**Background**
Cranes and steelworks drives are switched by contactors on upright panels in locked cabinets. We need a two-pole, open-frame contactor for 250 A AC motor circuits, worked by an electromagnet from the plant's 110 V DC control supply. It starts, reverses and inches motors all day in warm, dusty air. Maintenance staff inspect and renew its contacts on the panel.

**Goals**
- Two normally open poles: 250 A continuous at 380 V, 50 Hz, in 40 °C air; insulation for 660 V.
- Make and break 2 kA, eight times the rating.
- Close at 88 V with a hot coil; open unaided when the supply goes.
- Coil power at most 60 W at 110 V.
- 300 operations an hour and one million in its life.
- Two make and one break auxiliary contacts for 10 A, taking wires up to 2.5 mm².
- Contacts can be inspected without tools and changed with ordinary ones.

**Constraints**
- Room on the panel: 475 mm high, 275 mm wide and 300 mm deep in front. The panel is drilled to suit the contactor.
- The cables are behind the panel. All four power terminals end 80 to 100 mm behind its front face and have 11 mm holes for M10 cable lugs.
- Mass at most 32 kg, for a two-person lift.
- A 5 g knock, as when a crane meets its end stop, must not dislodge any moving part.
- The frame needs an earth connection.
- 1,000 a year. Factory cost at most €650 each, with tooling spread over 5,000 units.

**Design reasoning**

**What the duty asks**

Three loads set the design: 250 A all day, a 2 kA arc at each hard break, and a magnet that must still close at 88 V when hot. The supply is DC, so the flux is steady and the magnet can be solid steel, with no laminations or shading ring. Gravity should help opening. The fixed contacts therefore sit above the coil, and the moving ones on a lever that falls away from them.

**Choosing the layout**

| Choice | Taken | Rejected, and why |
|---|---|---|
| Magnet | Hinged armature: contacts 141 mm from the hinge, core 84 mm | Straight plunger: its gap equals the contact travel, 37 mm instead of 22 mm. Pull falls to about (22/37)² = 0.35, but the load only to 84/141 = 0.6 |
| Contacts | One break per pole, with a flexible braid | Two-break bridge: no braid, but twice the contact force. 4 × 42 N × 0.141 m = 24 Nm at touch, against about 22 Nm available there |
| Arc drive | Coil in series with the load | Permanent magnet: on AC it drives the arc the wrong way every other half-cycle |
| Hinge | Dry knife edge | Pin and bush: needs grease in dusty air, and wear adds play |
| Frame | Bent plate | Casting: needs a pattern and more machining, which the cost limit doesn't favour |

**A magnet from 10 mm plate**

The yoke is one 130 mm wide plate bent into a slanted Z. Its foot bolts to the panel, its web carries the hinge, and its top leg holds a 50 mm core. The armature passes through a window in the web. Plate of 15 mm would match the core's section (1,963 mm² / 130 mm), but adds half of the yoke's and armature's 7 kg and takes the 29 kg unit past 32 kg. I keep 10 mm.

The coil has 12,000 turns of 0.56 mm wire. With a mean turn of 297 mm it has 250 Ω, so it takes 110²/250 = 48 W. A 0.2 mm brass shim between core and pole face is the residual gap that keeps the armature from sticking.

**A hinge without a bearing**

A hardened prism with a 1 mm edge radius carries a hardened seat of 3 mm radius. The armature swings 15°. Two return springs press it onto the edge and throw it open: 2 × 42 N × 18 mm = 1.5 Nm in the open position. A retainer stands 0.8 mm from the heel when closed, to keep a knock from throwing the seat off the edge. A laminate block stops the armature when open.

**Contact force and travel**

The silver faces open about 29 mm. They meet at 12°, and the last 3° gives 141 mm × 0.0524 = 7.4 mm of overtravel for wear and wipe. Each contact spring gives 85 N at touch and 120 N closed. It acts 41 mm from the contact's pin and the silver 84 mm, so the contact force is 42 N, then 59 N. Slots let each bracket shift 1.5 mm either way, to make both poles touch together.

At touch the contacts ask 2 × 42 N × 0.141 m = 12 Nm. With return springs, weight and auxiliary switch I estimate 18 Nm, against 22 Nm from the magnet at 88 V. Fully open, the estimate is 3 Nm, against 3.8 Nm from the magnet.

**Copper sized for heat**

| Section | Area | At 250 A |
|---|---|---|
| Line terminal, 18 × 5 | 90 mm² | 2.8 A/mm² |
| Blowout coil, 14 × 7 | 98 mm² | 2.6 A/mm² |
| Fixed horn, 25 × 6 | 150 mm² | 1.7 A/mm² |
| Moving contact, 25 × 8 | 200 mm² | 1.25 A/mm² |
| Braid, 3 × 25 mm² | 75 mm² | 3.3 A/mm² |
| Load terminal, 20 × 5 | 100 mm² | 2.5 A/mm² |

These are full sections; at the bolts the lapped bars share the current. The braid hangs free for 121 mm between its end flares, with no clip to gather the bending in one place.

**Moving the arc off the silver**

Each pole's current makes 2.75 turns round an iron core: 690 ampere-turns at 250 A. Steel plates on both ends of the core spread the field across the arc, which runs onto the horns and into a ribbed slot in a moulded chute. The core is wound from insulated strip, against eddy currents at 50 Hz. The chute snaps into spring clips. It pulls 18.5 mm up the panel, then lifts off forwards, without tools.

**Materials and processes at 1,000 a year**

| Pieces | Material | Process, and what it asks |
|---|---|---|
| Yoke, armature | S235, zinc | Laser, brake, drill; inside radius above one thickness |
| Core | S235 bar, zinc | Cut, tap both ends |
| Prism | O1 tool steel | Mill, harden, grind |
| Armature plate | DC01 | Laser, brake; only the seat is case-hardened |
| Pole plates | S355, zinc | Laser, formed tabs |
| Terminals, horns, blowout coils | Copper, tinned | Bend from bar, drill; a wide radius where the coil is wound on edge |
| Contact faces | AgSnO₂ | Press, sinter, silver the back, braze |
| Base, carrier, auxiliary mouldings | Bakelite | Compression mould; draft, no undercuts |
| Chutes | Melamine | Compression mould in halves |
| Stop, coil washer, pads, keys | Phenolic laminate | Saw or cut from stock |
| Auxiliary straps, bridges | Brass, nickel | Cut and form strip |

The cost limit decides against press dies for the steel. Tool money goes to the insulators, whose ribs and pockets would be slow to machine from laminate.

**Auxiliary switch**

A striker on the armature lifts a slider 11.2 mm. The break contact opens after 3.2 mm, and the two make contacts close after 8 mm. Each bridge has its own spring, which gives 3.2 mm of wipe. Saddle clamps on M3 screws hold the wires.

**Bought parts**

Screws, nuts, washers, studs, threaded inserts, clevis, split and spring pins, rivets, and braids cut to length with compacted ends.

**Order of assembly**

1. Screw the prism and stop to the yoke, then bolt in the finished magnet.
2. Thread the armature through the window; add retainer, return springs, their rest and the striker.
3. Fit the auxiliary switch.
4. Build both fixed poles on the base, and bolt it to the yoke.
5. Build the moving contacts on the carrier, bolt it to the armature and set even touch.
6. Bolt the braids to the load terminals, snap in the chutes, and fit earth bolt and studs.

**Check against the brief**

| Target | Verdict |
|---|---|
| Two poles, 250 A in 40 °C air | Two poles met; heat run to be tested |
| Insulation for 660 V | Not shown: creepage and clearance in dust to be worked out, then tested |
| Make and break 2 kA | To be tested |
| Close at 88 V, hot | To be tested |
| Open unaided | Springs and weight both open it, with no latch; to be tested |
| Coil at most 60 W | Met: 48 W |
| 300 an hour, one million operations | To be tested, after a fatigue sum for springs and braids |
| Auxiliary contacts, 10 A | Two make and one break, wires up to 2.5 mm²: met; heating to be tested |
| Contact access | Met: chutes need no tools, contacts ordinary ones |
| 475 × 275 × 300 mm | Met: about 428 × 246 × 266 mm, the depth with the armature closed |
| Terminals 80 to 100 mm behind, 11 mm holes | Met: load 85 mm, line 97 mm |
| At most 32 kg | Met: 29 kg |
| 5 g knock | Open: about 100 N on the 2 kg bent armature alone, over the return springs' 84 N. The retainer must hold it; its strength is to be calculated and tested |
| Earth connection | Met: M6 bolt on the yoke |
| €650 | Not costed; served by bent plate and bar, and by moulding only the insulators. Parts, labour and a 5,000th of the tooling must be added up before release |

Weak spots:
- The pull-in margin is thin: by estimate about a quarter from fully open and a fifth at contact touch. If the hot coil fails at 88 V, it needs thicker wire, within the 60 W.
- The 2 mm pole plates saturate round the core at several times the rated current, so the blowout field stops rising in step with the current. Should 2 kA not clear, they must be thicker.
- The braid is the most heavily loaded copper by full section; if it overheats in the heat run, it needs thicker ropes.
- The 18 mm line terminal is 2 mm narrower than a standard M10 washer, and its hole leaves 35 mm². A hot joint there would mean widening it to 20 mm.
- A moving contact comes off only after its braid is unbolted.

design.py (build123d, millimetres) builds the pieces and their assembly, and ends with product, the parts list, where each made piece names the folder of its shop programs. Its other words: bodies: what moves as one, the first standing still; joins: how the copies of a body hold; joints: a tree, each at 0 in the pose drawn; stops: copies that meet at the end of a range; followers: pushed along until they touch; springs: their two ends; order: each copy with the way it comes from, and how far; show: about six seconds of the product at work; stands: false if it is held, hung or bolted down; mounted: what a wall, door or bench holds; yearly: how many are made in a year; spec: the ratings, loads, sizes and flows of such a product; tools: tool points with their payload; harnesses: wires and cables with their ends, holds and runs, cut to length. Part 1 of 3:

FILE: design.py
from functools import cache
from math import acos, atan2, cos, degrees, hypot, radians, sin, sqrt, tan

from build123d import *


def polar(point, length, angle):
    return (point[0] + length * cos(radians(angle)), point[1] + length * sin(radians(angle)))


def place(x, z, angle=0, y=0):
    """A frame in the side view, its x axis raised by angle."""
    return Location((x, y, z), (0, -angle, 0))


def seat(x, z, angle, y=0):
    """A screw's seat whose axis points along angle in the side view."""
    return place(x, z, angle - 90, y)


def side_seat(x, z, y, way=-1):
    """A screw's seat whose axis points to the front (-1) or to the back (1)."""
    return Location((x, y, z), (-90 * way, 0, 0))


def spot(frame, x, z):
    """A point of a frame, in its parent's side view."""
    point = (frame * Pos(x, 0, z)).position
    return (point.X, point.Z)


UP = (Align.CENTER, Align.CENTER, Align.MIN)
DOWN = (Align.CENTER, Align.CENTER, Align.MAX)
DRAFT = 1
CLEAR = {3: 3.4, 5: 5.5, 6: 6.6, 8: 9, 10: 11, 16: 17.5}  # ISO 273 clearance holes
PITCH = {3: 0.5, 5: 0.8, 6: 1, 8: 1.25, 10: 1.5, 16: 2}  # ISO coarse threads
HEX = {6: (10, 4, 5.2), 8: (13, 5.3, 6.8), 10: (16, 6.4, 8.4), 16: (24, 10, 14.8)}  # flats, head, nut
PAN = {3: (5.6, 2.4), 5: (9.5, 3.7), 6: (12, 4.6)}  # ISO 7045 heads
SUNK = 2.24  # ISO 10642 head, in diameters
LOCK_WASHER = {3: (3.1, 6.2, 0.8), 5: (5.1, 9.2, 1.2), 6: (6.1, 11.8, 1.6), 8: (8.1, 14.8, 2), 16: (16.2, 27.4, 3.5)}  # DIN 127 B, pressed flat and without its slit
WASHER = {3: (3.2, 7, 0.5), 5: (5.3, 10, 1), 6: (6.4, 12, 1.6), 8: (8.4, 16, 1.6)}  # ISO 7089
CONICAL = {6: (6.4, 14, 1.5), 8: (8.4, 18, 2)}  # DIN 6796 on the current joints, pressed flat
INSERT = {"Strap insert": (5, 8, 1, 10), "Line insert": (6, 10, 1.5, 14), "Contact insert": (8, 10, 1, 6)}  # thread, outer thread, its pitch, length
INSERT_BITE = 0.8  # in bakelite they cut their own thread

# Yoke: its origin is the outer corner over the coil, with the web along z
PANEL_Z, LEAN, CORNER = 97, 18, (130, 356)
MAGNET = place(*CORNER, LEAN)
PLATE, PLATE_R, YOKE_W, TOP_LEG = 10, 12, 130, 144
FOOT_END, TONGUE_END, TONGUE_W = 284, 369, 60
LUG_Z, LUG_W, LUG_ROOT = 322, 25, 100
LUG_RELIEF = 8  # a slot frees the stud's lug for the brake
WINDOW_TOP, WINDOW_H, WINDOW_PLAY = -174, 34, 0.5
LONG_STUD, LONG_STUD_L, LONG_STUD_TOP = (10, -53), 320, LUG_Z + 13  # M10 studs through the panel
SHORT_STUD_X, SHORT_STUD_Y, SHORT_STUD_L = 236, 50, 70
EARTH, EARTH_RISE = (-64, -25), 10  # M6 earth bolt; run right down, it still ends inside the yoke
SPARE_HOLES = [(-52, -30), (-36, 50)]

# Magnet
CORE_X, CORE_D, CORE_L = -80, 50, 158
CORE_TAP, POLE_TAP = 28, 22
POLE_D, POLE_T, POLE_SINK = 80, 8, 0.5  # pulls 3.8 Nm open and 22 Nm at contact touch, with 88 V on a hot coil
SHIM_T = 0.2  # a brass shim, clamped between core and pole face, is the magnet's residual gap
END_WASHER_T, SLEEVE_D, SLEEVE_BORE, COIL_BORE = 2, 57, 51, 57.3  # the coil's insulation
CUSHION_D, CUSHION_T = 72, 4  # a rubber ring, squeezed by a fifth, holds the coil tight
COIL_D, COIL_L, COIL_ROUND, TAPE_PITCH, TAPE_GROOVE = 132, 153, 18, 8, 0.5
POLE_Z = -PLATE - CORE_L - SHIM_T - POLE_T
COIL_FOOT = POLE_Z + POLE_T + END_WASHER_T
TAG_FOOT, TAG_L, TAG_PAD = 24, 19, (30, 16, 1.5)  # each terminal's foot lies on an insulating pad
BAND_W, BAND_T, BAND_Z = 20, 0.8, 3.5  # and is bound to the coil with glass tape
COIL_LEAD_X, COIL_LEAD_L, COIL_LEAD_RISE = (8, 21), 12.5, 20  # under the tape each lead rises from the winding to its solder joint
COIL_LEAD_SLOT, PAD_SLOT_X = 2, (12, 24)  # through a slot in the pad into a fork in the foot, so the tape can't crush it
BANDS = [MAGNET * Pos(CORE_X, 0, z) * Rot(0, 0, turn) for z, turn in ((-58, -20), (-104, 0))]
TAGS = [band * seat(-COIL_D / 2 - TAG_PAD[2], 0, 180) for band in BANDS]

# Armature: its origin is the middle of its hardened seat, in which the prism's knife edge rolls
SWING, TOUCH = 15, 12  # degrees to the pole face, and until the main contacts meet
EDGE_R, PRISM_T, PRISM_BEVEL, PRISM_H, PRISM_W, PRISM_SCREW = 1, 5, 30, 26, 110, (16, 25)
SEAT_R, SEAT_ANGLE = 3, 15  # the edge bears this far round the seat, in the line of its load
PIVOT = (PRISM_T - EDGE_R, POLE_Z + SEAT_R - (SEAT_R - EDGE_R) * cos(radians(SEAT_ANGLE)))
HINGE = MAGNET * place(*PIVOT)


def swung(angle):
    """The armature's frame in the yoke's, so many degrees toward closed."""
    return place(*PIVOT, -angle) * place(*polar((0, 0), SEAT_R - EDGE_R, 90 + SWING + SEAT_ANGLE))


ARM = MAGNET * swung(0)
LEG = place(0, 0, SWING)
ARM_W, UPRIGHT_X, UPRIGHT_H, LEG_L = 86, 15, 169, 130
FACING_T, LIP_L, LIP_ANGLE, FACING_SCREW = 5, 15, 65, (-115, 22)
LEG_TOP = -SEAT_R - FACING_T
ELBOW = (UPRIGHT_X, LEG_TOP / cos(radians(SWING)) + UPRIGHT_X * tan(radians(SWING)))
STOP_Z, STOP_H, STOP_W, STOP_SCREW_Y, PACKING_T = -32, 22, 124, 52, 3
STOP_T = round(spot(swung(0), UPRIGHT_X, 0)[0] - PACKING_T, 2)
STRIKER_X, STRIKER_W, STRIKER_T, STRIKER_Y, STRIKER_BOLTS = -56, 40, 3, (-118, 22), (-25, 10)

# Main springs and their seats
SPRING_D, SPRING_L, SPRING_WIRE = 20, 34, 2.5
RETURN_L, RETURN_WIRE, RETURN_Y = 24, 2.2, 28
SEAT_T, SPIGOT_D, SPIGOT_L, PEG_D, PEG_L, PEG_GRIP = 2, 13, 4, 6, 4, 0.05
SHOE_H, SHOE_SLANT, SHOE_PEG_D, SHOE_PEG_L = 4.5, 15, 5.85, 5.5
SHOE_FACE = place(0, SHOE_H, SHOE_SLANT)
TOP_SEAT = SHOE_FACE * seat(0, SPRING_L + SEAT_T, -90)
HEEL_ANGLE, RETURN_ANGLE = -25, -60  # the return springs seat the armature and throw it open, with 1.5 Nm open and 2 Nm as the contacts part
DOME_R = 10  # they rock on domes at both ends as the heel swings
DOME_SEAT = sqrt(DOME_R ** 2 - (SPRING_D / 2 - RETURN_WIRE) ** 2)
HEEL_CENTRE = (UPRIGHT_X - PLATE_R, ELBOW[1] + PLATE_R * tan(radians(90 - SWING) / 2))
HEEL = polar(HEEL_CENTRE, PLATE_R + PLATE, HEEL_ANGLE)
HEEL_SEATS = [seat(*HEEL, HEEL_ANGLE, y) for y in (-RETURN_Y, RETURN_Y)]
RETURN_FEET = [seat(*polar(HEEL, DOME_SEAT, RETURN_ANGLE), RETURN_ANGLE, y) for y in (-RETURN_Y, RETURN_Y)]
RETURN_SEATS = [swung(0) * foot * seat(0, RETURN_L + DOME_SEAT, -90) for foot in RETURN_FEET]
REST_T, REST_W, REST_END, REST_BOLT = 4, 104, -244, (-233, 42)
SEAT_ARM = 13  # flat on each side of a spring seat
RETAINER_T, RETAINER_W, RETAINER_NECK, RETAINER_PLAY, RETAINER_LIP = 3, 32, -203, 0.8, (13, 45)  # cradles the heel, so that a shock can't unseat it

# Carrier and moving contacts
POLE_Y, BAR_W = 70, 25
CARRIER_X, CARRIER_T, HUB_W, HUB_Z, CARRIER_BOLTS = UPRIGHT_X + PLATE, 14, 94, (13, 109), (38, 86)
WING_T, WING_Y, WING_Z, WING_SLOPE, WING_PAD = 20, 95, (44, 83), 12, 45
WING_FLOOR, WING_POCKET = 9.5, (47, 81)  # pockets for the brackets' nuts
BRACKET_SET = 1.5  # slots let each bracket shift so far either way, to set overtravel and even touch
BARRIER_Y, BARRIER_T, BARRIER_H = 18, 5, 32
BRACKET_X, BRACKET_T, BRACKET_R, BRACKET_BOLTS = CARRIER_X + WING_T, 5, 7, (55, 73)
FULCRUM, FINGER_ANGLE, CURL_Z = (BRACKET_X + BRACKET_T / 2, 38.5), 17, 18
CURL, FINGER_REST = (44, -11), 53
FINGER_T, FINGER_L, SHOE_X, FINGER_BOLT, TIP_X = 8, 97, 43, 64, 88
TAIL_W, SHOULDER, TAIL_WINDOW = 10, 9, (10.5, 12)  # the tail rocks in the bracket's window
TAIL_PIN_D, TAIL_PIN_L, TAIL_PIN_X, TAIL_PIN_HOLE = 3, 28, 4, 3.1  # it pulls out by hand for a contact change
TAIL_PIN_HEAD, COTTER_D, COTTER_AT = (5, 1), 0.8, TAIL_PIN_L - 1.6  # ISO 2341 B
KEY_PIN_D, KEY_PIN_L, KEY_PIN_X, HORN_BOLT_HOLE = 3, 12, 35, 8.2  # a spring pin and a close hole keep horn and lug in line with the contact
FINGER = place(*FULCRUM, FINGER_ANGLE) * Pos(-TAIL_PIN_X, 0, -FINGER_T / 2)
LUG_T, LUG_X, FERRULE_X, FERRULE_Y, FERRULE_R, FERRULE_WRAP = 3, (30, 76), (25, 58), 36, 5.5, 305
MOVING_HORN_T, MOVING_HORN_X, MOVING_HORN_R, MOVING_HORN_RISE, MOVING_HORN_L = 3, 100, 15, 35, 26
STACK_H = FINGER_T + LUG_T + MOVING_HORN_T
CONTACT_SHOE = Pos(SHOE_X, 0, STACK_H)
TIP_L, TIP_W, TIP_T, TIP_CROWN = 14, 23, 2.5, 0.6  # silver faces
ROPES, ROPE_MM2, ROPE_D = 3, 25, 9  # bare copper ropes, twisted into each pole's braid
BRAID_L, BRAID = 200, [(212, 222), (197, 185)]  # its length over both ends, and x and z along its loop
FLARE_L, FLARE_D, FLARE_BEND = 5, 16, 15  # its compacted ends flare into the loop beyond the crimps, so no strand flexes over a cut edge

# Fixed poles: their origin is the blowout core
BLOWOUT = (345, 221)
POLES = [place(*BLOWOUT, y=y) for y in (-POLE_Y, POLE_Y)]
FINGERS = [Pos(0, y, 0) * ARM * FINGER for y in (-POLE_Y, POLE_Y)]
HORN_T, HORN_X, HORN_TOP, HORN_R, HORN_FOOT_Z, HORN_FEET, HORN_BOLTS = 6, 44, 43, 30, -46, (-73, 13), (-62, 21)
FIXED_T, FIXED_END, FIXED_BOLT, FIXED_ROUND = 8, -8, 2, 5
FIXED_TIP = POLES[1].inverse() * Pos(0, POLE_Y, 0) * MAGNET * swung(TOUCH) * FINGER * Pos(TIP_X, 0, -2 * TIP_T)
TURN_W, TURN_T, TURN_R, TURNS, TURN_PITCH, LEAD_R = 14, 7, 28, 2.75, 11.5, 5.5  # the turns stay 6 mm and more from the pole plates
LEAD_Y, LEAD_END, TAIL_END = -16, -45, -9
BLOW_CORE_D, BLOW_SLEEVE_D, BLOW_SLEEVE_WALL = 30, 41.7, 5.7  # the core is wound from insulated strip, against eddy currents

# Arc chutes and pole plates
CHUTE_W, CHUTE_GAP, CHUTE_RIM, CHUTE_ROUND, CHUTE_PLAY = 54, 31, 9, 3, 0.3
CHUTE_X, CHUTE_Z, CHUTE_SILL, CHUTE_R = (-58, 75), (-39, 139), 41, 14
CHUTE_NOSE = [(-27, CHUTE_SILL), (-45, 33), (-54, 41), (CHUTE_X[0], 73)]
CHUTE_SCREWS, CHUTE_BOSS = [(-39, 127), (59, -24)], 20
EXHAUST_X, EXHAUST_W = (-28, 50), 22  # the arc's gas leaves here
ARC_RIBS, ARC_RIB, ARC_SLOT = (15, 33, 51), (98, 50, 6), 10  # ribs narrow the slot and cool the arc
RAMP_X, RAMP_R, RAMP_FROM, RAMP_TO, RAMP_H = 58, 27, 38, 70.1, 1.5
CHEEK_T, CHEEK_Y = 2, CHUTE_W / 2 + CHUTE_PLAY
CHEEK_TOE, CHEEK_TOE_Z, CHEEK_TAB = 33, (-37, -28), 8
HOOK_LEAD = (9, 5)  # leads the chute's washer in under the hook
CHEEK_HOOK = CHUTE_SCREWS[1][1] + WASHER[6][1] / 2 + 0.7  # the lower chute screw's head and washer slide under this edge, so the chute can't tip
CHEEK = [(-39, 80, 8), (0, CHEEK_TOE_Z[0], 25), *[(CHEEK_TOE - 2 * CHEEK_T, z) for z in CHEEK_TOE_Z], (26, -19), (19, -19, 1), (19, 17, 6), (49, 17, 6),
         (49, CHEEK_HOOK, 1), (71 - HOOK_LEAD[0], CHEEK_HOOK, 5), (71, CHEEK_HOOK + HOOK_LEAD[1], 2), (71, 47, 22), (12, 47, 14), (-4, 94, 8)]  # corners and their radii
KEY_X, KEY_L, KEY_T, KEY_BEVEL, KEY_PLAY, KEY_SCREW = (15, HORN_X - HORN_T), 50, 6, 4, 0.1, (28, 7)  # an insulating key on the horn's foot locates both plates by their toes
KEY_Z = HORN_FOOT_Z + HORN_T
LANCE_X, LANCE_W, LANCE_H = -3, 10, 13
CLIP = place(-27, 55, 23)
CLIP_W, CLIP_T, CLIP_R, CLIP_RIVETS, CLIP_PLATE = 24, 0.8, 3.2, (9, 22), (30, 1.2)
CLIP_LINE = [(0, 0), (58, 0), (64, 5), (73, -3.5), (80, 2)]
RIVET_D, RIVET_HOLE, RIVET_HEAD = 3, 3.1, 5.2

# Base and terminals
BASE_X, BASE_Y, BASE_Z, DECK_T, SKIRT_T = (265, 380), 88, (152, 179), 12, 7
BLOCK_X, BLOCK_Y, FENCE_X, FENCE_Y, FENCE_Z, WALL_T = 333, 115, 301, 102, 140, 9
PEDESTAL_X, PEDESTAL_W, PEDESTAL_FLOOR, BASE_BOLTS, BOSS_D = 361, 58, 12, (297, 333), 18
FOOT_TOP = PANEL_Z + PLATE
TERMINAL_W, TERMINAL_T, TERMINAL_HOLE, TERMINAL_EYE = 20, 5, 11, 15  # 11 mm holes for M10 bolts and cable lugs
LINE_W = 18
LINE_X, LINE_Y, LINE_BOLT_Y, LINE_END = BLOWOUT[0] - TURN_R, -15, -34, -42.5
LOAD_X, LOAD_Y, LOAD_END, LOAD_TIP, SHUNT_BOLT, LOAD_BOLT = 235, 105, 295, PANEL_Z - 85, 254, 283
NUT_PLATE_X, NUT_PLATE_T, SHUNT_END_X, SHUNT_END_T, SHUNT_END_R = (245, 292), 6, (227, 263), 7, 2
SHUNT_END_WALL = 1
LOAD_FLOOR = 10.5  # under the load terminal's bolt
LOAD_RIB_Z = 143  # a rib along the load terminal keeps it from turning

# Auxiliary switch: its origin lies on the slider's centre line
AUX = place(115, 230, 27, y=-98)
GUIDE_T, GUIDE_Y, GUIDE_W, GUIDE_Z, GUIDE_FRONT, GUIDE_HEAD = 3, 28, 38, (-57, 95), -17, 56
GUIDE_ARM, GUIDE_FLANGE, GUIDE_SCREWS, GUIDE_SCREW_Y = (-145, -95), -47, (-134, -106), -55
KEEPER, KEEPER_SCREW = (46, 24), 17
BODY_W, BODY_Z, BODY_T, BODY_SCREWS, PAD, PAD_H, RIB_H = 112, (-43, 56), 7.5, (-28, 40), (24, 20), 7, 9
BODY_FACE = GUIDE_Y - GUIDE_T - BODY_T
ROWS = (38, 6, -26)  # make, make, break
STRAP_T, STRAP_X, STRAP_FOOT, STRAP_SCREW, STRAP_ARM, STRAP_TAB, STRAP_TOP = 2, 36, 14, 47, 14, 9, -32
STRAP_PLAY = 0.15  # each foot lies in a groove of its pad
BLADE_W, BRIDGE_L, BRIDGE_WAIST, POINT_X = 12, 46, 8, 18.5
POINT_D, POINT_H, POINT_SHANK = 5, 1.5, 2.5
SLIDER_W, SLIDER_D, SLIDER_TOP, SLIDER_PLAY, STEM_D, PLUNGER, PLUNGER_END = 16, 20, 60, 0.3, 9, 13, -88
SLIDER_RIBS, SLIDER_RIB = (51, 17, -14), 2  # creepage ribs between the bridges
AUX_GAP, AUX_WIPE = 8, 3.2
GATE_Z, GATE_H = 5, 4  # a wider gate in each window lets the bridge in
MAKE_BRIDGES = [row + STRAP_ARM - STRAP_T - 2 * POINT_H - AUX_GAP for row in ROWS[:2]]
BREAK_BRIDGE = ROWS[2] - STRAP_ARM + STRAP_T + 2 * POINT_H
BRIDGE_SPRING, SLIDER_SPRING = (7, 0.7, 16), (15, 1.2, GUIDE_Z[1] - SLIDER_TOP)  # outside, wire, fitted length
CLAMP_T, CLAMP_L, CLAMP_LEG, CLAMP_R = 1.5, 10, 8, 1.2  # saddles for wires to 2.5 mm2, captive on M3 screws in the tapped tabs


def bend_radii(line, t, r):
    """The radius at each corner of a line that has metal of thickness t on its left, bent to r inside."""
    legs = [Vector(b) - Vector(a) for a, b in zip(line, line[1:])]
    radii = r if isinstance(r, tuple) else [r] * (len(legs) - 1)
    return [inside + t * (a.cross(b).Z > 0) for a, b, inside in zip(legs, legs[1:], radii)]


def bent(line, t, r, width, plane=Plane.XZ):
    """A strip bent along line, which is its right-hand face; the width lies evenly about the plane."""
    with BuildPart() as strip:
        with BuildSketch(plane):
            with BuildLine():
                FilletPolyline(*line, radius=bend_radii(line, t, r))
                offset(amount=t, side=Side.LEFT)
            make_face()
        extrude(amount=width / 2, both=True)
    return strip.part


def outline(corners):
    """A face through corners (x, y) or (x, y, radius)."""
    clockwise = sum((b[0] - a[0]) * (b[1] + a[1]) for a, b in zip(corners, [*corners[1:], corners[0]])) > 0
    with BuildSketch() as face:
        Polygon(*[c[:2] for c in corners[::-1 if clockwise else 1]], align=None)
        for x, y, radius in [c for c in corners if len(c) > 2 and c[2]]:
            fillet(face.vertices().sort_by_distance((x, y, 0))[0], radius)
    return face.sketch


def span(xs, ys, radius=0):
    """A rectangle between two x and two y."""
    return outline([(x, y, radius) for x, y in ((xs[0], ys[0]), (xs[1], ys[0]), (xs[1], ys[1]), (xs[0], ys[1]))])


def about(width, middle=0):
    return (middle - width / 2, middle + width / 2)


def tube(outside, bore, length, align=UP):
    with BuildPart() as ring:
        Cylinder(outside / 2, length, align=align)
        Hole(bore / 2)
    return ring.part


def pilot(insert):
    """The cored hole for a self-tapping insert."""
    _, outside, _, length = INSERT[insert]
    radius, depth = (outside - INSERT_BITE) / 2, length + 3
    slope = depth / 2 * tan(radians(DRAFT / 2))
    with BuildPart() as core:
        Cone(radius - slope, radius + slope, depth, align=DOWN)
    return core.part


# ---- Frame and magnet

STOP_SEATS = [seat(PACKING_T + STOP_T, STOP_Z, 0, y) for y in about(2 * STOP_SCREW_Y)]
PRISM_SEATS = [seat(PRISM_T, PIVOT[1] + PRISM_SCREW[0], 0, y) for y in about(2 * PRISM_SCREW[1])]
REST_SEATS = [seat(RETAINER_T + REST_T, REST_BOLT[0], 0, y) for y in about(2 * REST_BOLT[1])]
GUIDE_SEATS = [seat(GUIDE_T, z, 0, GUIDE_SCREW_Y) for z in GUIDE_SCREWS]


def make_yoke():
    level = MAGNET.inverse()
    heel = (0, (FOOT_TOP - CORNER[1]) / cos(radians(LEAN)))
    knee = ((LUG_Z - CORNER[1]) / sin(radians(LEAN)), 0)
    with BuildPart() as yoke:
        add(bent([spot(level, TONGUE_END, FOOT_TOP), heel, (0, 0), (-TOP_LEG, 0)], PLATE, PLATE_R, YOKE_W))
        with BuildSketch():
            add(span((-TOP_LEG, -LUG_ROOT), (-YOKE_W / 2, LUG_W + LUG_RELIEF - YOKE_W / 2)))
        extrude(amount=-PLATE, mode=Mode.SUBTRACT)
        add(bent([(-LUG_ROOT, 0), knee, spot(level, 0, LUG_Z)], PLATE, PLATE_R, LUG_W, Plane.XZ.offset((YOKE_W - LUG_W) / 2)))
        with BuildSketch(Plane(level * Pos(0, 0, PANEL_Z))):
            for way in (-1, 1):
                add(span((FOOT_END, TONGUE_END + PLATE), (way * TONGUE_W / 2, way * YOKE_W), 3))
        extrude(amount=PLATE, mode=Mode.SUBTRACT)
        with BuildSketch(Plane.YZ):
            add(span(about(ARM_W + 2 * WINDOW_PLAY), (WINDOW_TOP - WINDOW_H, WINDOW_TOP), 1))
        extrude(amount=-PLATE, mode=Mode.SUBTRACT)
        with Locations((CORE_X, 0)):
            Hole(CLEAR[16] / 2, PLATE)
        with Locations(EARTH, *SPARE_HOLES):
            Hole(6 / 2, PLATE)
        with Locations(*STOP_SEATS, *PRISM_SEATS, *REST_SEATS, *GUIDE_SEATS):
            Hole(6 / 2, 3 * PLATE)
        with Locations(level * Pos(*LONG_STUD, LUG_Z)):
            Hole(CLEAR[10] / 2, PLATE)
        with Locations(*[level * Pos(SHORT_STUD_X, y, FOOT_TOP) for y in about(2 * SHORT_STUD_Y)]):
            Hole(10 / 2, PLATE)
        with Locations(*[level * Pos(x, 0, FOOT_TOP) for x in BASE_BOLTS]):
            Hole(8 / 2, PLATE)
    return yoke.part


def make_core():
    with BuildPart() as core:
        Cylinder(CORE_D / 2, CORE_L, align=UP)
        chamfer(core.edges().filter_by(GeomType.CIRCLE), 0.5)
        for end, size, depth in ((Pos(0, 0, CORE_L), 16, CORE_TAP), (Rot(180, 0, 0), 10, POLE_TAP)):
            with Locations(end):
                Hole(size / 2, depth)
                Hole((size - PITCH[size]) / 2, depth + 3 * PITCH[size])
    return core.part


def make_pole_face():
    with BuildPart() as disc:
        Cylinder(POLE_D / 2, POLE_T, align=DOWN)
        CounterSinkHole(CLEAR[10] / 2, 10 * SUNK / 2 + POLE_SINK, counter_sink_angle=90)
    return disc.part


def make_coil_sleeve():
    return tube(SLEEVE_D, SLEEVE_BORE, COIL_L)


def make_coil_washer():
    return tube(POLE_D, SLEEVE_BORE, END_WASHER_T)


def make_coil_cushion():
    return tube(CUSHION_D, SLEEVE_BORE, CUSHION_T)


def make_shim():
    return tube(CORE_D, CLEAR[10], SHIM_T)


def make_coil():
    laps = int((COIL_L - 2 * COIL_ROUND) / TAPE_PITCH)
    with BuildPart() as coil:
        with BuildSketch(Plane.XZ):
            add(outline([(COIL_BORE / 2, 0), (COIL_D / 2, 0, COIL_ROUND), (COIL_D / 2, COIL_L, COIL_ROUND), (COIL_BORE / 2, COIL_L)]))
            with Locations((COIL_D / 2, COIL_L / 2)), GridLocations(0, TAPE_PITCH, 1, laps):
                RegularPolygon(TAPE_GROOVE, 4, mode=Mode.SUBTRACT)  # the laps of the tape
        revolve(axis=Axis.Z)
    return coil.part


TAG_SCREW = seat(STRAP_T / 2, TAG_L - CLAMP_L / 2, 0)


def make_coil_tag():
    with BuildPart() as tag:
        add(bent([(-STRAP_T / 2, TAG_L), (-STRAP_T / 2, 0), (TAG_FOOT, 0)], STRAP_T, STRAP_T, STRAP_TAB))
        with Locations(TAG_SCREW):
            Hole(3 / 2, STRAP_T)
        with BuildSketch(), Locations((TAG_FOOT, 0)):
            SlotOverall(2 * (TAG_FOOT - COIL_LEAD_X[0]), COIL_LEAD_SLOT)
        extrude(amount=STRAP_T, mode=Mode.SUBTRACT)
    return tag.part


def make_tag_pad():
    with BuildPart() as pad:
        with BuildSketch():
            with Locations(((TAG_FOOT - STRAP_T / 2) / 2, 0)):
                RectangleRounded(*TAG_PAD[:2], 2)
            with Locations((sum(PAD_SLOT_X) / 2, 0)):
                SlotOverall(PAD_SLOT_X[1] - PAD_SLOT_X[0], COIL_LEAD_SLOT, mode=Mode.SUBTRACT)
        extrude(amount=-TAG_PAD[2])
    return pad.part


def make_tag_band():
    """The tape runs taut from the coil over the terminal's foot."""
    top, side = COIL_D / 2 + TAG_PAD[2] + STRAP_T, STRAP_TAB / 2
    lift_off = degrees(atan2(side, top) + acos(COIL_D / 2 / hypot(top, side)))
    a, b = [polar((0, 0), COIL_D / 2, 180 + way * lift_off) for way in (1, -1)]
    with BuildPart() as band:
        with BuildSketch():
            with BuildLine():
                Polyline(b, (-top, side), (-top, -side), a)
                ThreePointArc(a, (COIL_D / 2, 0), b)
            inside = make_face()
            offset(amount=BAND_T)
            add(inside, mode=Mode.SUBTRACT)
        extrude(amount=BAND_W)
    return band.part


def make_wire_clamp():
    """A wire goes under the saddle on either side of the screw; the legs keep it there."""
    side = STRAP_TAB / 2 + CLAMP_R + 0.1
    with BuildPart() as saddle:
        add(bent([(-side, -CLAMP_LEG), (-side, 0), (side, 0), (side, -CLAMP_LEG)], CLAMP_T, CLAMP_R, CLAMP_L))
        Hole(CLEAR[3] / 2)
    return saddle.part


def make_prism():
    back, top = EDGE_R - PRISM_T, PRISM_H - EDGE_R
    tip = (EDGE_R, -EDGE_R / tan(radians(90 - PRISM_BEVEL) / 2))
    with BuildPart() as prism:
        with BuildSketch(Plane.XZ):
            add(outline([(*tip, EDGE_R), (EDGE_R, top), (back, top), (back, tip[1] + PRISM_T * tan(radians(PRISM_BEVEL)))]))
        extrude(amount=PRISM_W / 2, both=True)
        with Locations(*[place(*PIVOT).inverse() * s for s in PRISM_SEATS]):
            CounterSinkHole(CLEAR[6] / 2, 6 * SUNK / 2, counter_sink_angle=90)
    return prism.part


def stop_block(t):
    with BuildPart() as block:
        Box(STOP_H, STOP_W, t, align=UP)
        with GridLocations(0, 2 * STOP_SCREW_Y, 1, 2):
            Hole(CLEAR[6] / 2)
    return block.part


def make_back_stop():
    return stop_block(STOP_T)


def make_stop_packing():
    return stop_block(PACKING_T)


def make_spring_rest():
    knee, tip = sorted(spot(RETURN_SEATS[0], x, 0) for x in about(2 * SEAT_ARM))
    with BuildPart() as rest:
        add(bent([tip, knee, (RETAINER_T, knee[1]), (RETAINER_T, REST_END)], REST_T, REST_T, REST_W))
        with Locations(*REST_SEATS):
            Hole(CLEAR[6] / 2, REST_T)
        with Locations(*RETURN_SEATS):
            Hole(PEG_D / 2, REST_T)
    return rest.part


def make_retainer():
    """Its tongue follows the heel of the closed armature."""
    (x, z), reach = spot(swung(SWING), *HEEL_CENTRE), PLATE_R + PLATE + RETAINER_PLAY
    knee = (x + reach * tan(radians(RETAINER_LIP[1] / 2)), z - reach)
    with BuildPart() as retainer:
        add(bent([polar(knee, *RETAINER_LIP), knee, (0, knee[1]), (0, REST_END)], RETAINER_T, RETAINER_T, RETAINER_W))
        with BuildSketch(Plane.YZ):
            add(span(about(REST_W), (REST_END, RETAINER_NECK), 3))
        extrude(amount=RETAINER_T)
        with Locations(*REST_SEATS):
            Hole(CLEAR[6] / 2, REST_T + RETAINER_T)
    return retainer.part


# ---- Armature

FACING_SEATS = [LEG * Pos(FACING_SCREW[0], y, -SEAT_R) for y in about(2 * FACING_SCREW[1])]
STRIKER_SEATS = [LEG * seat(STRIKER_X, LEG_TOP - PLATE - STRIKER_T, -90, y) for y in STRIKER_BOLTS]
CARRIER_SEATS = [seat(CARRIER_X + CARRIER_T, z, 0) for z in CARRIER_BOLTS]
BRACKET_SEATS = [seat(BRACKET_X + BRACKET_T, z, 0) for z in BRACKET_BOLTS]


def make_armature():
    with BuildPart() as armature:
        add(bent([(UPRIGHT_X, UPRIGHT_H), ELBOW, spot(LEG, -LEG_L, LEG_TOP)], PLATE, PLATE_R, ARM_W))
        fillet(armature.edges().filter_by(Axis.X).group_by(Axis.Z)[-1], 5)
        with Locations(*FACING_SEATS):
            Hole(CLEAR[6] / 2, 2 * PLATE)
        with Locations(*STRIKER_SEATS):
            Hole(6 / 2, 2 * PLATE)
        with Locations(*CARRIER_SEATS):
            Hole(8 / 2, 3 * PLATE)
        with Locations(*HEEL_SEATS):
            Hole(PEG_D / 2, PLATE + 1)
    return armature.part


def make_armature_plate():
    corner = (SEAT_R * tan(radians(LIP_ANGLE / 2)), -SEAT_R)
    with BuildPart() as plate:
        add(bent([polar(corner, LIP_L, LIP_ANGLE), corner, (-LEG_L, -SEAT_R)], FACING_T, SEAT_R, ARM_W))
        with Locations(*[LEG.inverse() * s for s in FACING_SEATS]):
            CounterSinkHole(CLEAR[6] / 2, 6 * SUNK / 2, counter_sink_angle=90)
    return plate.part


def make_striker():
    left, right = about(STRIKER_W)
    with BuildPart() as striker:
        with BuildSketch():
            add(outline([(left, STRIKER_Y[0], 16), (right, STRIKER_Y[0], 16), (right, STRIKER_Y[1], 3), (left, STRIKER_Y[1], 3)]))
            with Locations(*[(0, y) for y in STRIKER_BOLTS]):
                Circle(CLEAR[6] / 2, mode=Mode.SUBTRACT)
        extrude(amount=-STRIKER_T)
    return striker.part


def carrier_body():
    """The carrier lies on its back, with x up the armature."""
    (low, high), root = WING_Z, WING_Y - 10
    with BuildPart() as body:
        with BuildSketch():
            add(span(HUB_Z, about(HUB_W), 3))
            add(outline([(low, -root), (high, -root), (high + WING_SLOPE, -HUB_W / 2), (high + WING_SLOPE, HUB_W / 2), (high, root), (low, root)]))
        extrude(amount=CARRIER_T, taper=DRAFT)
        with BuildSketch():
            for way in (-1, 1):
                add(span((low - 1, high + 1), (way * (WING_Y - WING_PAD), way * WING_Y), 3))
        extrude(amount=WING_T, taper=DRAFT)
        with BuildSketch():
            for y in about(2 * BARRIER_Y):
                add(span((HUB_Z[0] + 8, HUB_Z[1] - 8), about(BARRIER_T, y), 2))
        extrude(amount=BARRIER_H, taper=DRAFT)
        with BuildSketch():
            with Locations(*[(x, 0) for x in CARRIER_BOLTS]):
                Circle(CLEAR[8] / 2)
            with Locations(*[(x, y) for x in BRACKET_BOLTS for y in about(2 * POLE_Y)]):
                SlotCenterToCenter(2 * BRACKET_SET, CLEAR[6])
        extrude(amount=WING_T, taper=-DRAFT / 2, mode=Mode.SUBTRACT)
    return body.part


def make_carrier():
    with BuildPart() as carrier:
        add(carrier_body())
        with BuildSketch():
            for y in about(2 * POLE_Y):
                add(span(WING_POCKET, about(BAR_W + 5, y), 5))
        extrude(amount=WING_T - WING_FLOOR, taper=DRAFT, mode=Mode.SUBTRACT)
    return carrier.part


BRACKET_PEG = FINGER * CONTACT_SHOE * TOP_SEAT
ARM_TIP = max(spot(BRACKET_PEG, x, 0) for x in about(2 * SEAT_ARM))
BRACKET_FACE = BRACKET_X + BRACKET_T
BRACKET_LINE = [ARM_TIP, (BRACKET_FACE, ARM_TIP[1] - (ARM_TIP[0] - BRACKET_FACE) * tan(radians(FINGER_ANGLE + SHOE_SLANT))),
                (BRACKET_FACE, CURL_Z), spot(FINGER, *CURL), spot(FINGER, FINGER_REST, 0)][::-1]


def make_contact_bracket():
    with BuildPart() as bracket:
        add(bent(BRACKET_LINE, BRACKET_T, BRACKET_R, BAR_W))
        with Locations(*BRACKET_SEATS):
            Hole(CLEAR[6] / 2, BRACKET_T)
        with Locations(BRACKET_PEG):
            Hole(PEG_D / 2, BRACKET_T)
        with BuildSketch(Plane.YZ.offset(BRACKET_X)):
            add(span(about(TAIL_WINDOW[0]), about(TAIL_WINDOW[1], FULCRUM[1])))
        extrude(amount=BRACKET_T, mode=Mode.SUBTRACT)
        with Locations(side_seat(*FULCRUM, 0)):
            Hole(TAIL_PIN_HOLE / 2)
    return bracket.part


def make_moving_contact():
    with BuildPart() as finger:
        with BuildSketch():
            add(span((SHOULDER, FINGER_L), about(BAR_W), 1))
            add(span((0, SHOULDER), about(TAIL_W)))
            with Locations((FINGER_BOLT, 0)):
                Circle(8 / 2, mode=Mode.SUBTRACT)
        extrude(amount=FINGER_T)
        with Locations((KEY_PIN_X, 0)):
            Hole(KEY_PIN_D / 2)
        with Locations(side_seat(TAIL_PIN_X, FINGER_T / 2, 0)):
            Hole(TAIL_PIN_HOLE / 2)
    return finger.part


MOVING_HORN_LINE = [(LUG_X[0], 0), (MOVING_HORN_X, 0), polar((MOVING_HORN_X, 0), MOVING_HORN_L, MOVING_HORN_RISE)]


def make_moving_horn():
    with BuildPart() as horn:
        add(bent(MOVING_HORN_LINE, MOVING_HORN_T, MOVING_HORN_R, BAR_W))
        with Locations((SHOE_X, 0)):
            Hole(PEG_D / 2)
        with Locations((KEY_PIN_X, 0)):
            Hole(KEY_PIN_D / 2)
        with Locations((FINGER_BOLT, 0)):
            Hole(HORN_BOLT_HOLE / 2)
    return horn.part


def make_shunt_lug_front():
    with BuildPart() as lug:
        with BuildSketch():
            add(span(LUG_X, about(BAR_W), 1))
            add(span(FERRULE_X, (-FERRULE_Y, 0)))
            with Locations((KEY_PIN_X, 0)):
                Circle(CLEAR[KEY_PIN_D] / 2, mode=Mode.SUBTRACT)
            with Locations((SHOE_X, 0)):
                Circle(CLEAR[6] / 2, mode=Mode.SUBTRACT)
            with Locations((FINGER_BOLT, 0)):
                Circle(CLEAR[8] / 2, mode=Mode.SUBTRACT)
        extrude(amount=LUG_T)
        with BuildSketch(Plane.XZ.offset(FERRULE_Y)):  # the ferrule is curled shut and crimped on the braid
            add(span(FERRULE_X, (0, LUG_T)))
        revolve(axis=Axis((0, -FERRULE_Y, -FERRULE_R), (1, 0, 0)), revolution_arc=FERRULE_WRAP)
    return lug.part


def make_shunt_lug_back():
    return mirror(make_shunt_lug_front(), Plane.XZ)


def make_contact_tip():
    edge = TIP_T - TIP_CROWN
    with BuildPart() as tip:
        with BuildSketch(Plane.XZ):
            with BuildLine():
                Polyline((-TIP_L / 2, edge), (-TIP_L / 2, 0), (TIP_L / 2, 0), (TIP_L / 2, edge))
                ThreePointArc((TIP_L / 2, edge), (0, TIP_T), (-TIP_L / 2, edge))
            make_face()
        extrude(amount=TIP_W / 2, both=True)
    return tip.part


def make_spring_shoe():
    """Keeps the contact's heat out of its spring, and sets the spring at its slant."""
    with BuildPart() as shoe:
        Cone(SPRING_D / 2 + 1, SPRING_D / 2 + 0.5, 2 * SHOE_H, align=UP)
        split(bisect_by=Plane(SHOE_FACE), keep=Keep.BOTTOM)
        with Locations(SHOE_FACE):
            Cone(SPIGOT_D / 2, SPIGOT_D / 2 - SPIGOT_L * tan(radians(SHOE_SLANT + 5)), SPIGOT_L, align=UP)
        Cylinder(SHOE_PEG_D / 2, SHOE_PEG_L, align=DOWN)
    return shoe.part


def make_spring_seat():
    with BuildPart() as peg:
        Cylinder(SPRING_D / 2, SEAT_T, align=UP)
        Cylinder(SPIGOT_D / 2, SEAT_T + SPIGOT_L, align=UP)
        Cylinder((PEG_D + PEG_GRIP) / 2, PEG_L, align=DOWN)
        ends = peg.edges().filter_by(GeomType.CIRCLE).sort_by(Axis.Z)
        chamfer([ends[0], ends[-1]], 0.5)
    return peg.part


def make_spring_dome():
    with BuildPart() as dome:
        Sphere(DOME_R, arc_size1=0, align=UP)
        Cylinder((PEG_D + PEG_GRIP) / 2, PEG_L, align=DOWN)
        chamfer(dome.edges().sort_by(Axis.Z)[0], 0.5)
    return dome.part


def coil_spring(outside, wire, length):
    return tube(outside, outside - 2 * wire, length)


def make_contact_spring():
    return coil_spring(SPRING_D, SPRING_WIRE, SPRING_L)


def make_return_spring():
    return coil_spring(SPRING_D, RETURN_WIRE, RETURN_L)


# ---- Base and fixed poles

HORN_LINE = [(HORN_FEET[1], HORN_FOOT_Z), (HORN_X, HORN_FOOT_Z), (HORN_X, HORN_TOP), (-HORN_X, HORN_TOP),
             (-HORN_X, HORN_FOOT_Z + HORN_T), (HORN_FEET[0], HORN_FOOT_Z + HORN_T)]
HORN_RADII = (HORN_T, HORN_R, HORN_R, HORN_T)
FIXED_SEAT = seat(-HORN_X - FIXED_T, FIXED_BOLT, 180)
COIL_SEAT = seat(-HORN_X, 1 - TURN_R, 180)
KEY_SEATS = [seat(KEY_SCREW[0], HORN_FOOT_Z, -90, y) for y in about(2 * KEY_SCREW[1])]
LEAD_Z = BASE_Z[1] - BLOWOUT[1]
LINE_SEAT = Pos(-TURN_R, LINE_BOLT_Y, LEAD_Z + TURN_T)
LINE_LINE = [(LINE_Y, 0), (LINE_Y, BASE_Z[1]), (LINE_END, BASE_Z[1])]
LOAD_LINE = [(LOAD_END, BASE_Z[0]), (LOAD_X, BASE_Z[0]), (LOAD_X, LOAD_TIP)]
HORN_HOLES = [(BLOWOUT[0] + x, y) for y in about(2 * POLE_Y) for x in HORN_BOLTS]
LOAD_HOLES = [(LOAD_BOLT, y) for y in about(2 * LOAD_Y)]
LINE_HOLES = [(LINE_X, y + LINE_BOLT_Y) for y in about(2 * POLE_Y)]
LINE_INSERTS = [Pos(x, y, BASE_Z[1] - TERMINAL_T) for x, y in LINE_HOLES]


def base_body():
    """The base as the lower half of its mould forms it."""
    left, right = BASE_X
    bottom, top = BASE_Z
    deck, under_deck = Plane.XY.offset(top), Plane.XY.offset(top - DECK_T)
    with BuildPart() as body:
        with BuildSketch(deck):
            add(span(BASE_X, about(2 * BASE_Y), 3))
            add(span((left, BLOCK_X), about(2 * BLOCK_Y), 3))
        extrude(amount=bottom - top, taper=DRAFT)
        with BuildSketch(Plane.XY.offset(bottom)):  # cored out from below
            add(span((left + SKIRT_T, right - SKIRT_T), about(2 * (BASE_Y - SKIRT_T)), 3))
            add(span((left + SKIRT_T, FENCE_X), about(2 * LOAD_Y - TERMINAL_W - 2), 3))
            add(span((LOAD_END - 1, FENCE_X + 2), about(2 * FENCE_Y), 3))
            add(span((FENCE_X + SKIRT_T, BLOCK_X - SKIRT_T), (BASE_Y, BLOCK_Y - SKIRT_T), 3))
        extrude(amount=top - DECK_T - bottom, taper=DRAFT, mode=Mode.SUBTRACT)
        with BuildSketch(under_deck), Locations(*HORN_HOLES, LINE_HOLES[1]):
            Circle(BOSS_D / 2)
        extrude(amount=bottom - top + DECK_T, taper=DRAFT)
        with BuildSketch(under_deck):
            add(span((left + 1, PEDESTAL_X), about(PEDESTAL_W), 3))
            add(span((left + 1, left + 1 + WALL_T), about(YOKE_W), 3))
        extrude(amount=FOOT_TOP - top + DECK_T, taper=DRAFT)
        with BuildSketch(Plane.XY.offset(bottom)):  # fences between the terminals
            for way in (-1, 1):
                add(span(about(SKIRT_T, FENCE_X), (way * (FENCE_Y + 1), way * (BLOCK_Y - 1)), 1))
        extrude(amount=FENCE_Z - bottom, taper=DRAFT)
        with BuildSketch(under_deck):
            for way in (-1, 1):
                add(span((left + 1, LOAD_END - 2), (way * BASE_Y, way * (LOAD_Y - TERMINAL_W / 2)), 1))
        extrude(amount=LOAD_RIB_Z - top + DECK_T, taper=DRAFT)
    return body.part


def make_base():
    top = BASE_Z[1]
    deck = Plane.XY.offset(top)
    with BuildPart() as base:
        add(base_body())
        with BuildSketch(deck):  # the well for its own bolts
            add(span((BASE_X[0] + DECK_T, PEDESTAL_X - WALL_T), about(PEDESTAL_W - 2 * WALL_T), 5))
        extrude(amount=FOOT_TOP + PEDESTAL_FLOOR - top, taper=DRAFT, mode=Mode.SUBTRACT)
        with BuildSketch(deck):  # seats of the horns' feet
            for y in about(2 * POLE_Y):
                add(span((BLOWOUT[0] + HORN_FEET[0] - 1, BLOWOUT[0] - HORN_X + HORN_T), about(BAR_W + 1, y)))
                add(span((BLOWOUT[0] + HORN_FEET[1] - 1, BASE_X[1] + 5), about(BAR_W + 1, y)))
        extrude(amount=HORN_FOOT_Z - LEAD_Z, taper=DRAFT, mode=Mode.SUBTRACT)
        for depth, end in ((TERMINAL_T, LINE_END - 0.5), (TERMINAL_T + 3, LINE_Y - 2 * TERMINAL_T), (top - BASE_Z[0], LINE_Y - TERMINAL_T - 1)):
            with BuildSketch(deck):  # beds and slots of the line terminals
                for y in about(2 * POLE_Y):
                    add(span(about(LINE_W + 2, LINE_X), (y + end, y + LINE_Y + 1)))
            extrude(amount=-depth, taper=DRAFT, mode=Mode.SUBTRACT)
        with Locations(*LINE_INSERTS):
            add(pilot("Line insert"), mode=Mode.SUBTRACT)
        with BuildSketch(deck), Locations(*LOAD_HOLES):
            Circle(BOSS_D / 2 - 1)
        extrude(amount=BASE_Z[0] + LOAD_FLOOR - top, taper=DRAFT, mode=Mode.SUBTRACT)
        for floor, thread, places in ((BASE_Z[0], 6, HORN_HOLES + LOAD_HOLES), (FOOT_TOP, 8, [(x, 0) for x in BASE_BOLTS])):
            with BuildSketch(Plane.XY.offset(floor)), Locations(*places):
                Circle(CLEAR[thread] / 2)
            extrude(amount=top - floor, taper=-DRAFT / 2, mode=Mode.SUBTRACT)
    return base.part


def make_fixed_horn():
    with BuildPart() as horn:
        add(bent(HORN_LINE, HORN_T, HORN_RADII, BAR_W))
        with Locations(*[(x, 0, HORN_FOOT_Z + HORN_T) for x in HORN_BOLTS]):
            Hole(6 / 2, HORN_T)
        with Locations(FIXED_SEAT):
            Hole(INSERT["Contact insert"][1] / 2, FIXED_T + HORN_T + 1)
        with Locations(COIL_SEAT):
            Hole(CLEAR[6] / 2, HORN_T)
        with Locations(*KEY_SEATS):
            CounterSinkHole(CLEAR[3] / 2, 3 * SUNK / 2, HORN_T, 90)
    return horn.part


def make_fixed_contact():
    back, nose, slope = -HORN_X - FIXED_T, spot(FIXED_TIP, TIP_L / 2 + 1, 0), LEAN + FINGER_ANGLE - TOUCH
    shoulder = (back, nose[1] - (nose[0] - back) * tan(radians(slope)))
    with BuildPart() as contact:
        with BuildSketch(Plane.XZ):
            add(outline([(back, FIXED_END), (nose[0], FIXED_END), nose, (*shoulder, FIXED_ROUND)]))
            add(span((-HORN_X, HORN_X), (-HORN_TOP * 2, HORN_TOP), HORN_R + HORN_T), mode=Mode.SUBTRACT)
        extrude(amount=BAR_W / 2, both=True)
        with Locations(FIXED_SEAT):
            Hole(CLEAR[8] / 2, FIXED_T + 1)
    return contact.part


def make_blowout_coil():
    """Bar wound on edge, clockwise from the line terminal, so that its field drives the arc off the contacts."""
    last = LEAD_Y + TURNS * TURN_PITCH
    with BuildPart() as coil:
        with BuildLine() as helix:
            Helix(TURN_PITCH, TURNS * TURN_PITCH, TURN_R)
        with BuildSketch(Plane.XZ), Locations((TURN_R, 0)):
            Rectangle(TURN_W, TURN_T)
        turns = sweep(path=helix.line, is_frenet=True, mode=Mode.PRIVATE)
        add(Plane((0, LEAD_Y, 0), x_dir=(-1, 0, 0), z_dir=(0, 1, 0)) * turns)
        lead = [(LEAD_END, LEAD_Z), (LEAD_Y + TURN_T / 2, LEAD_Z), (LEAD_Y + TURN_T / 2, 0)]
        add(bent(lead, TURN_T, LEAD_R, TURN_W, Plane.YZ.offset(-TURN_R)))
        tail = [(0, last + TURN_T / 2), (HORN_T - HORN_X, last + TURN_T / 2), (HORN_T - HORN_X, TAIL_END)]
        add(bent(tail, TURN_T, LEAD_R, TURN_W, Plane.XY.offset(-TURN_R)))
        with Locations(LINE_SEAT):
            Hole(CLEAR[6] / 2, TURN_T)
        with Locations(COIL_SEAT):
            Hole(6 / 2, HORN_T + TURN_T)
    return coil.part


def make_blowout_core():
    return tube(BLOW_CORE_D, CLEAR[6], 2 * CHEEK_Y)


def make_blowout_sleeve():
    return tube(BLOW_SLEEVE_D, BLOW_SLEEVE_D - 2 * BLOW_SLEEVE_WALL, 2 * CHEEK_Y)


KEY_SECTION = [(KEY_X[0], KEY_Z), (KEY_X[1] - KEY_BEVEL, KEY_Z), (KEY_X[1], KEY_Z + KEY_BEVEL), (KEY_X[1], KEY_Z + KEY_T), (KEY_X[0], KEY_Z + KEY_T)]
KEY_SLOT, KEY_FLOOR = about(CHEEK_T + 2 * KEY_PLAY, CHEEK_TOE - CHEEK_T / 2), CHEEK_Y - CHEEK_TAB - KEY_PLAY


def make_plate_key():
    with BuildPart() as key:
        with BuildSketch(Plane.XZ):
            add(outline(KEY_SECTION))
        extrude(amount=KEY_L / 2, both=True)
        with BuildSketch(Plane.XY.offset(KEY_Z)):
            for way in (-1, 1):
                add(span(KEY_SLOT, (way * KEY_FLOOR, way * KEY_L)))
        extrude(amount=KEY_T, mode=Mode.SUBTRACT)
        with Locations((HORN_BOLTS[1], 0)):
            Hole(CLEAR[6] / 2, 2 * HORN_X)
        with Locations(*KEY_SEATS):
            Hole(3 / 2)
    return key.part


def make_line_terminal():
    with BuildPart() as bar:
        add(bent(LINE_LINE, TERMINAL_T, TERMINAL_T, LINE_W, Plane.YZ))
        with Locations((0, LINE_BOLT_Y, BASE_Z[1])):
            Hole(CLEAR[6] / 2, TERMINAL_T)
        with Locations(side_seat(0, TERMINAL_EYE, LINE_Y)):
            Hole(TERMINAL_HOLE / 2)
    return bar.part


def make_load_terminal():
    with BuildPart() as bar:
        add(bent(LOAD_LINE, TERMINAL_T, TERMINAL_T, TERMINAL_W))
        with Locations((SHUNT_BOLT, 0), (LOAD_BOLT, 0)):
            Hole(CLEAR[6] / 2)
        with Locations(seat(LOAD_X, LOAD_TIP + TERMINAL_EYE, 180)):
            Hole(TERMINAL_HOLE / 2)
    return bar.part

def make_nut_plate():
    with BuildPart() as plate:
        with BuildSketch():
            add(span(NUT_PLATE_X, about(TERMINAL_W), 1))
            with Locations((SHUNT_BOLT, 0), (LOAD_BOLT, 0)):
                Circle(6 / 2, mode=Mode.SUBTRACT)
        extrude(amount=-NUT_PLATE_T)
    return plate.part


def flat_end(inset):
    with BuildPart() as end:
        with BuildSketch(Plane.YZ.offset(SHUNT_END_X[0] - SHUNT_BOLT)):
            add(span(about(TERMINAL_W - 2 * inset), (inset, SHUNT_END_T - inset), SHUNT_END_R - inset))
        extrude(amount=SHUNT_END_X[1] - SHUNT_END_X[0])
        Hole(CLEAR[6] / 2)
    return end.part


def make_shunt_end():
    """A flat copper tube, pressed on the braid's pierced end while a pin lines up their holes."""
    return flat_end(0) - flat_end(SHUNT_END_WALL)


# ---- Pole plates and arc chutes

def make_pole_plate_front():
    """Its inner face lies on y = 0. The lanced tab carries the chute."""
    tab_top = CHUTE_SILL + CHEEK_T
    with BuildPart() as plate:
        with BuildSketch(Plane.XZ):
            add(outline(CHEEK))
            add(span(about(LANCE_W + 2 * CHEEK_T, LANCE_X), (tab_top - LANCE_H, tab_top)), mode=Mode.SUBTRACT)
            Circle(CLEAR[6] / 2, mode=Mode.SUBTRACT)
        extrude(amount=CHEEK_T)
        lance = [(CHEEK_TAB - CHEEK_T, CHUTE_SILL), (0, CHUTE_SILL), (0, tab_top + CHEEK_T)]
        add(bent(lance, CHEEK_T, CHEEK_T, LANCE_W, Plane.YZ.offset(LANCE_X)))
        toe = [(CHEEK_TOE - CHEEK_T, CHEEK_TAB), (CHEEK_TOE - CHEEK_T, 0), (CHEEK_TOE - 3 * CHEEK_T, 0)]
        add(bent(toe, CHEEK_T, CHEEK_T, CHEEK_TOE_Z[1] - CHEEK_TOE_Z[0], Plane.XY.offset(sum(CHEEK_TOE_Z) / 2)))
        with Locations(*[CLIP * side_seat(x, 0, 0, 1) for x in CLIP_RIVETS]):
            CounterSinkHole(RIVET_HOLE / 2, RIVET_HEAD / 2, CHEEK_T, 90)
    return plate.part


def make_pole_plate_back():
    return mirror(make_pole_plate_front(), Plane.XZ)


def make_chute_clip():
    with BuildPart() as clip:
        add(bent(CLIP_LINE, CLIP_T, CLIP_R, CLIP_W))
        with Locations(*[(x, 0) for x in CLIP_RIVETS]):
            Hole(RIVET_HOLE / 2)
    return clip.part


def make_clip_plate():
    with BuildPart() as plate:
        Box(CLIP_PLATE[0], CLIP_W, CLIP_PLATE[1], align=(Align.MIN, Align.CENTER, Align.MIN))
        with Locations(*[(x, 0) for x in CLIP_RIVETS]):
            Hole(RIVET_HOLE / 2)
    return plate.part


@cache
def chute_body():
    """The front half as the cavity forms it, with the joint face on y = 0."""
    (left, right), (bottom, top), inner = CHUTE_X, CHUTE_Z, HORN_X + 0.1
    with BuildPart() as body:
        with BuildSketch(Plane.XZ):
            add(outline([(left, top, CHUTE_R), (right, top, CHUTE_R), (right, bottom, CHUTE_R), (inner, bottom, CHUTE_R),
                         (inner, CHUTE_SILL, CHUTE_R), *[(*corner, 4) for corner in CHUTE_NOSE]]))
        extrude(amount=CHUTE_W / 2, taper=DRAFT / 2)
        fillet(body.faces().sort_by(Axis.Y)[0].edges(), CHUTE_ROUND)
        face = Plane(CLIP * side_seat(0, 0, -CHUTE_W / 2))
        with BuildSketch(face), Locations((RAMP_X, 0)):  # the ramp that the clip snaps over
            Circle(RAMP_R)
        ramp = extrude(amount=RAMP_H, mode=Mode.PRIVATE)
        with BuildSketch(face * Plane.XZ):
            add(outline([(RAMP_FROM, 0), (RAMP_TO + RAMP_H / 3, 0), (RAMP_TO, RAMP_H)]))
        add(ramp & extrude(amount=RAMP_R + 1, both=True, mode=Mode.PRIVATE))
        with BuildSketch(Plane.XZ), Locations(*CHUTE_SCREWS):
            Circle(CLEAR[6] / 2)
        extrude(amount=CHUTE_W / 2, taper=-DRAFT / 2, mode=Mode.SUBTRACT)
    return body.part


@cache
def make_chute_half_front():
    (left, right), top = CHUTE_X, CHUTE_Z[1]
    wall, floor = right - CHUTE_RIM, CHUTE_SCREWS[1][1] + CHUTE_BOSS / 2
    boss_x, boss_z = CHUTE_SCREWS[0]
    boss_left, boss_right, boss_low = boss_x - CHUTE_BOSS / 2, boss_x + CHUTE_BOSS / 2, boss_z - CHUTE_BOSS / 2
    with BuildPart() as half:
        add(chute_body())
        with BuildSketch(Plane.XZ):  # the arc's room
            add(outline([(left - 5, floor), (wall, floor, 5), (wall, top - CHUTE_RIM, 5), (boss_right, top - CHUTE_RIM), (boss_right, boss_low, 8),
                         (boss_left, boss_low, 8), (boss_left, top + 5), (left - 5, top + 5)]))
        extrude(amount=CHUTE_GAP / 2, taper=DRAFT, mode=Mode.SUBTRACT)
        with BuildSketch(Plane.XZ):
            add(span(EXHAUST_X, (top - 2 * CHUTE_RIM, top + 5)))
        extrude(amount=EXHAUST_W / 2, taper=DRAFT, mode=Mode.SUBTRACT)
        with BuildSketch(Plane.XZ.offset(CHUTE_GAP / 2)), Locations(*[(x, ARC_RIB[0]) for x in ARC_RIBS]):
            SlotOverall(*ARC_RIB[1:], rotation=90)
        extrude(amount=(ARC_SLOT - CHUTE_GAP) / 2, taper=3 * DRAFT)
    return half.part


def make_chute_half_back():
    return mirror(make_chute_half_front(), Plane.XZ)


# ---- Auxiliary switch

KEEPER_SEATS = [Pos(x, 0, GUIDE_Z[1] + GUIDE_T) for x in about(2 * KEEPER_SCREW)]
BODY_SEATS = [side_seat(0, z, BODY_FACE) for z in BODY_SCREWS]
PAD_FACE = BODY_FACE - PAD_H
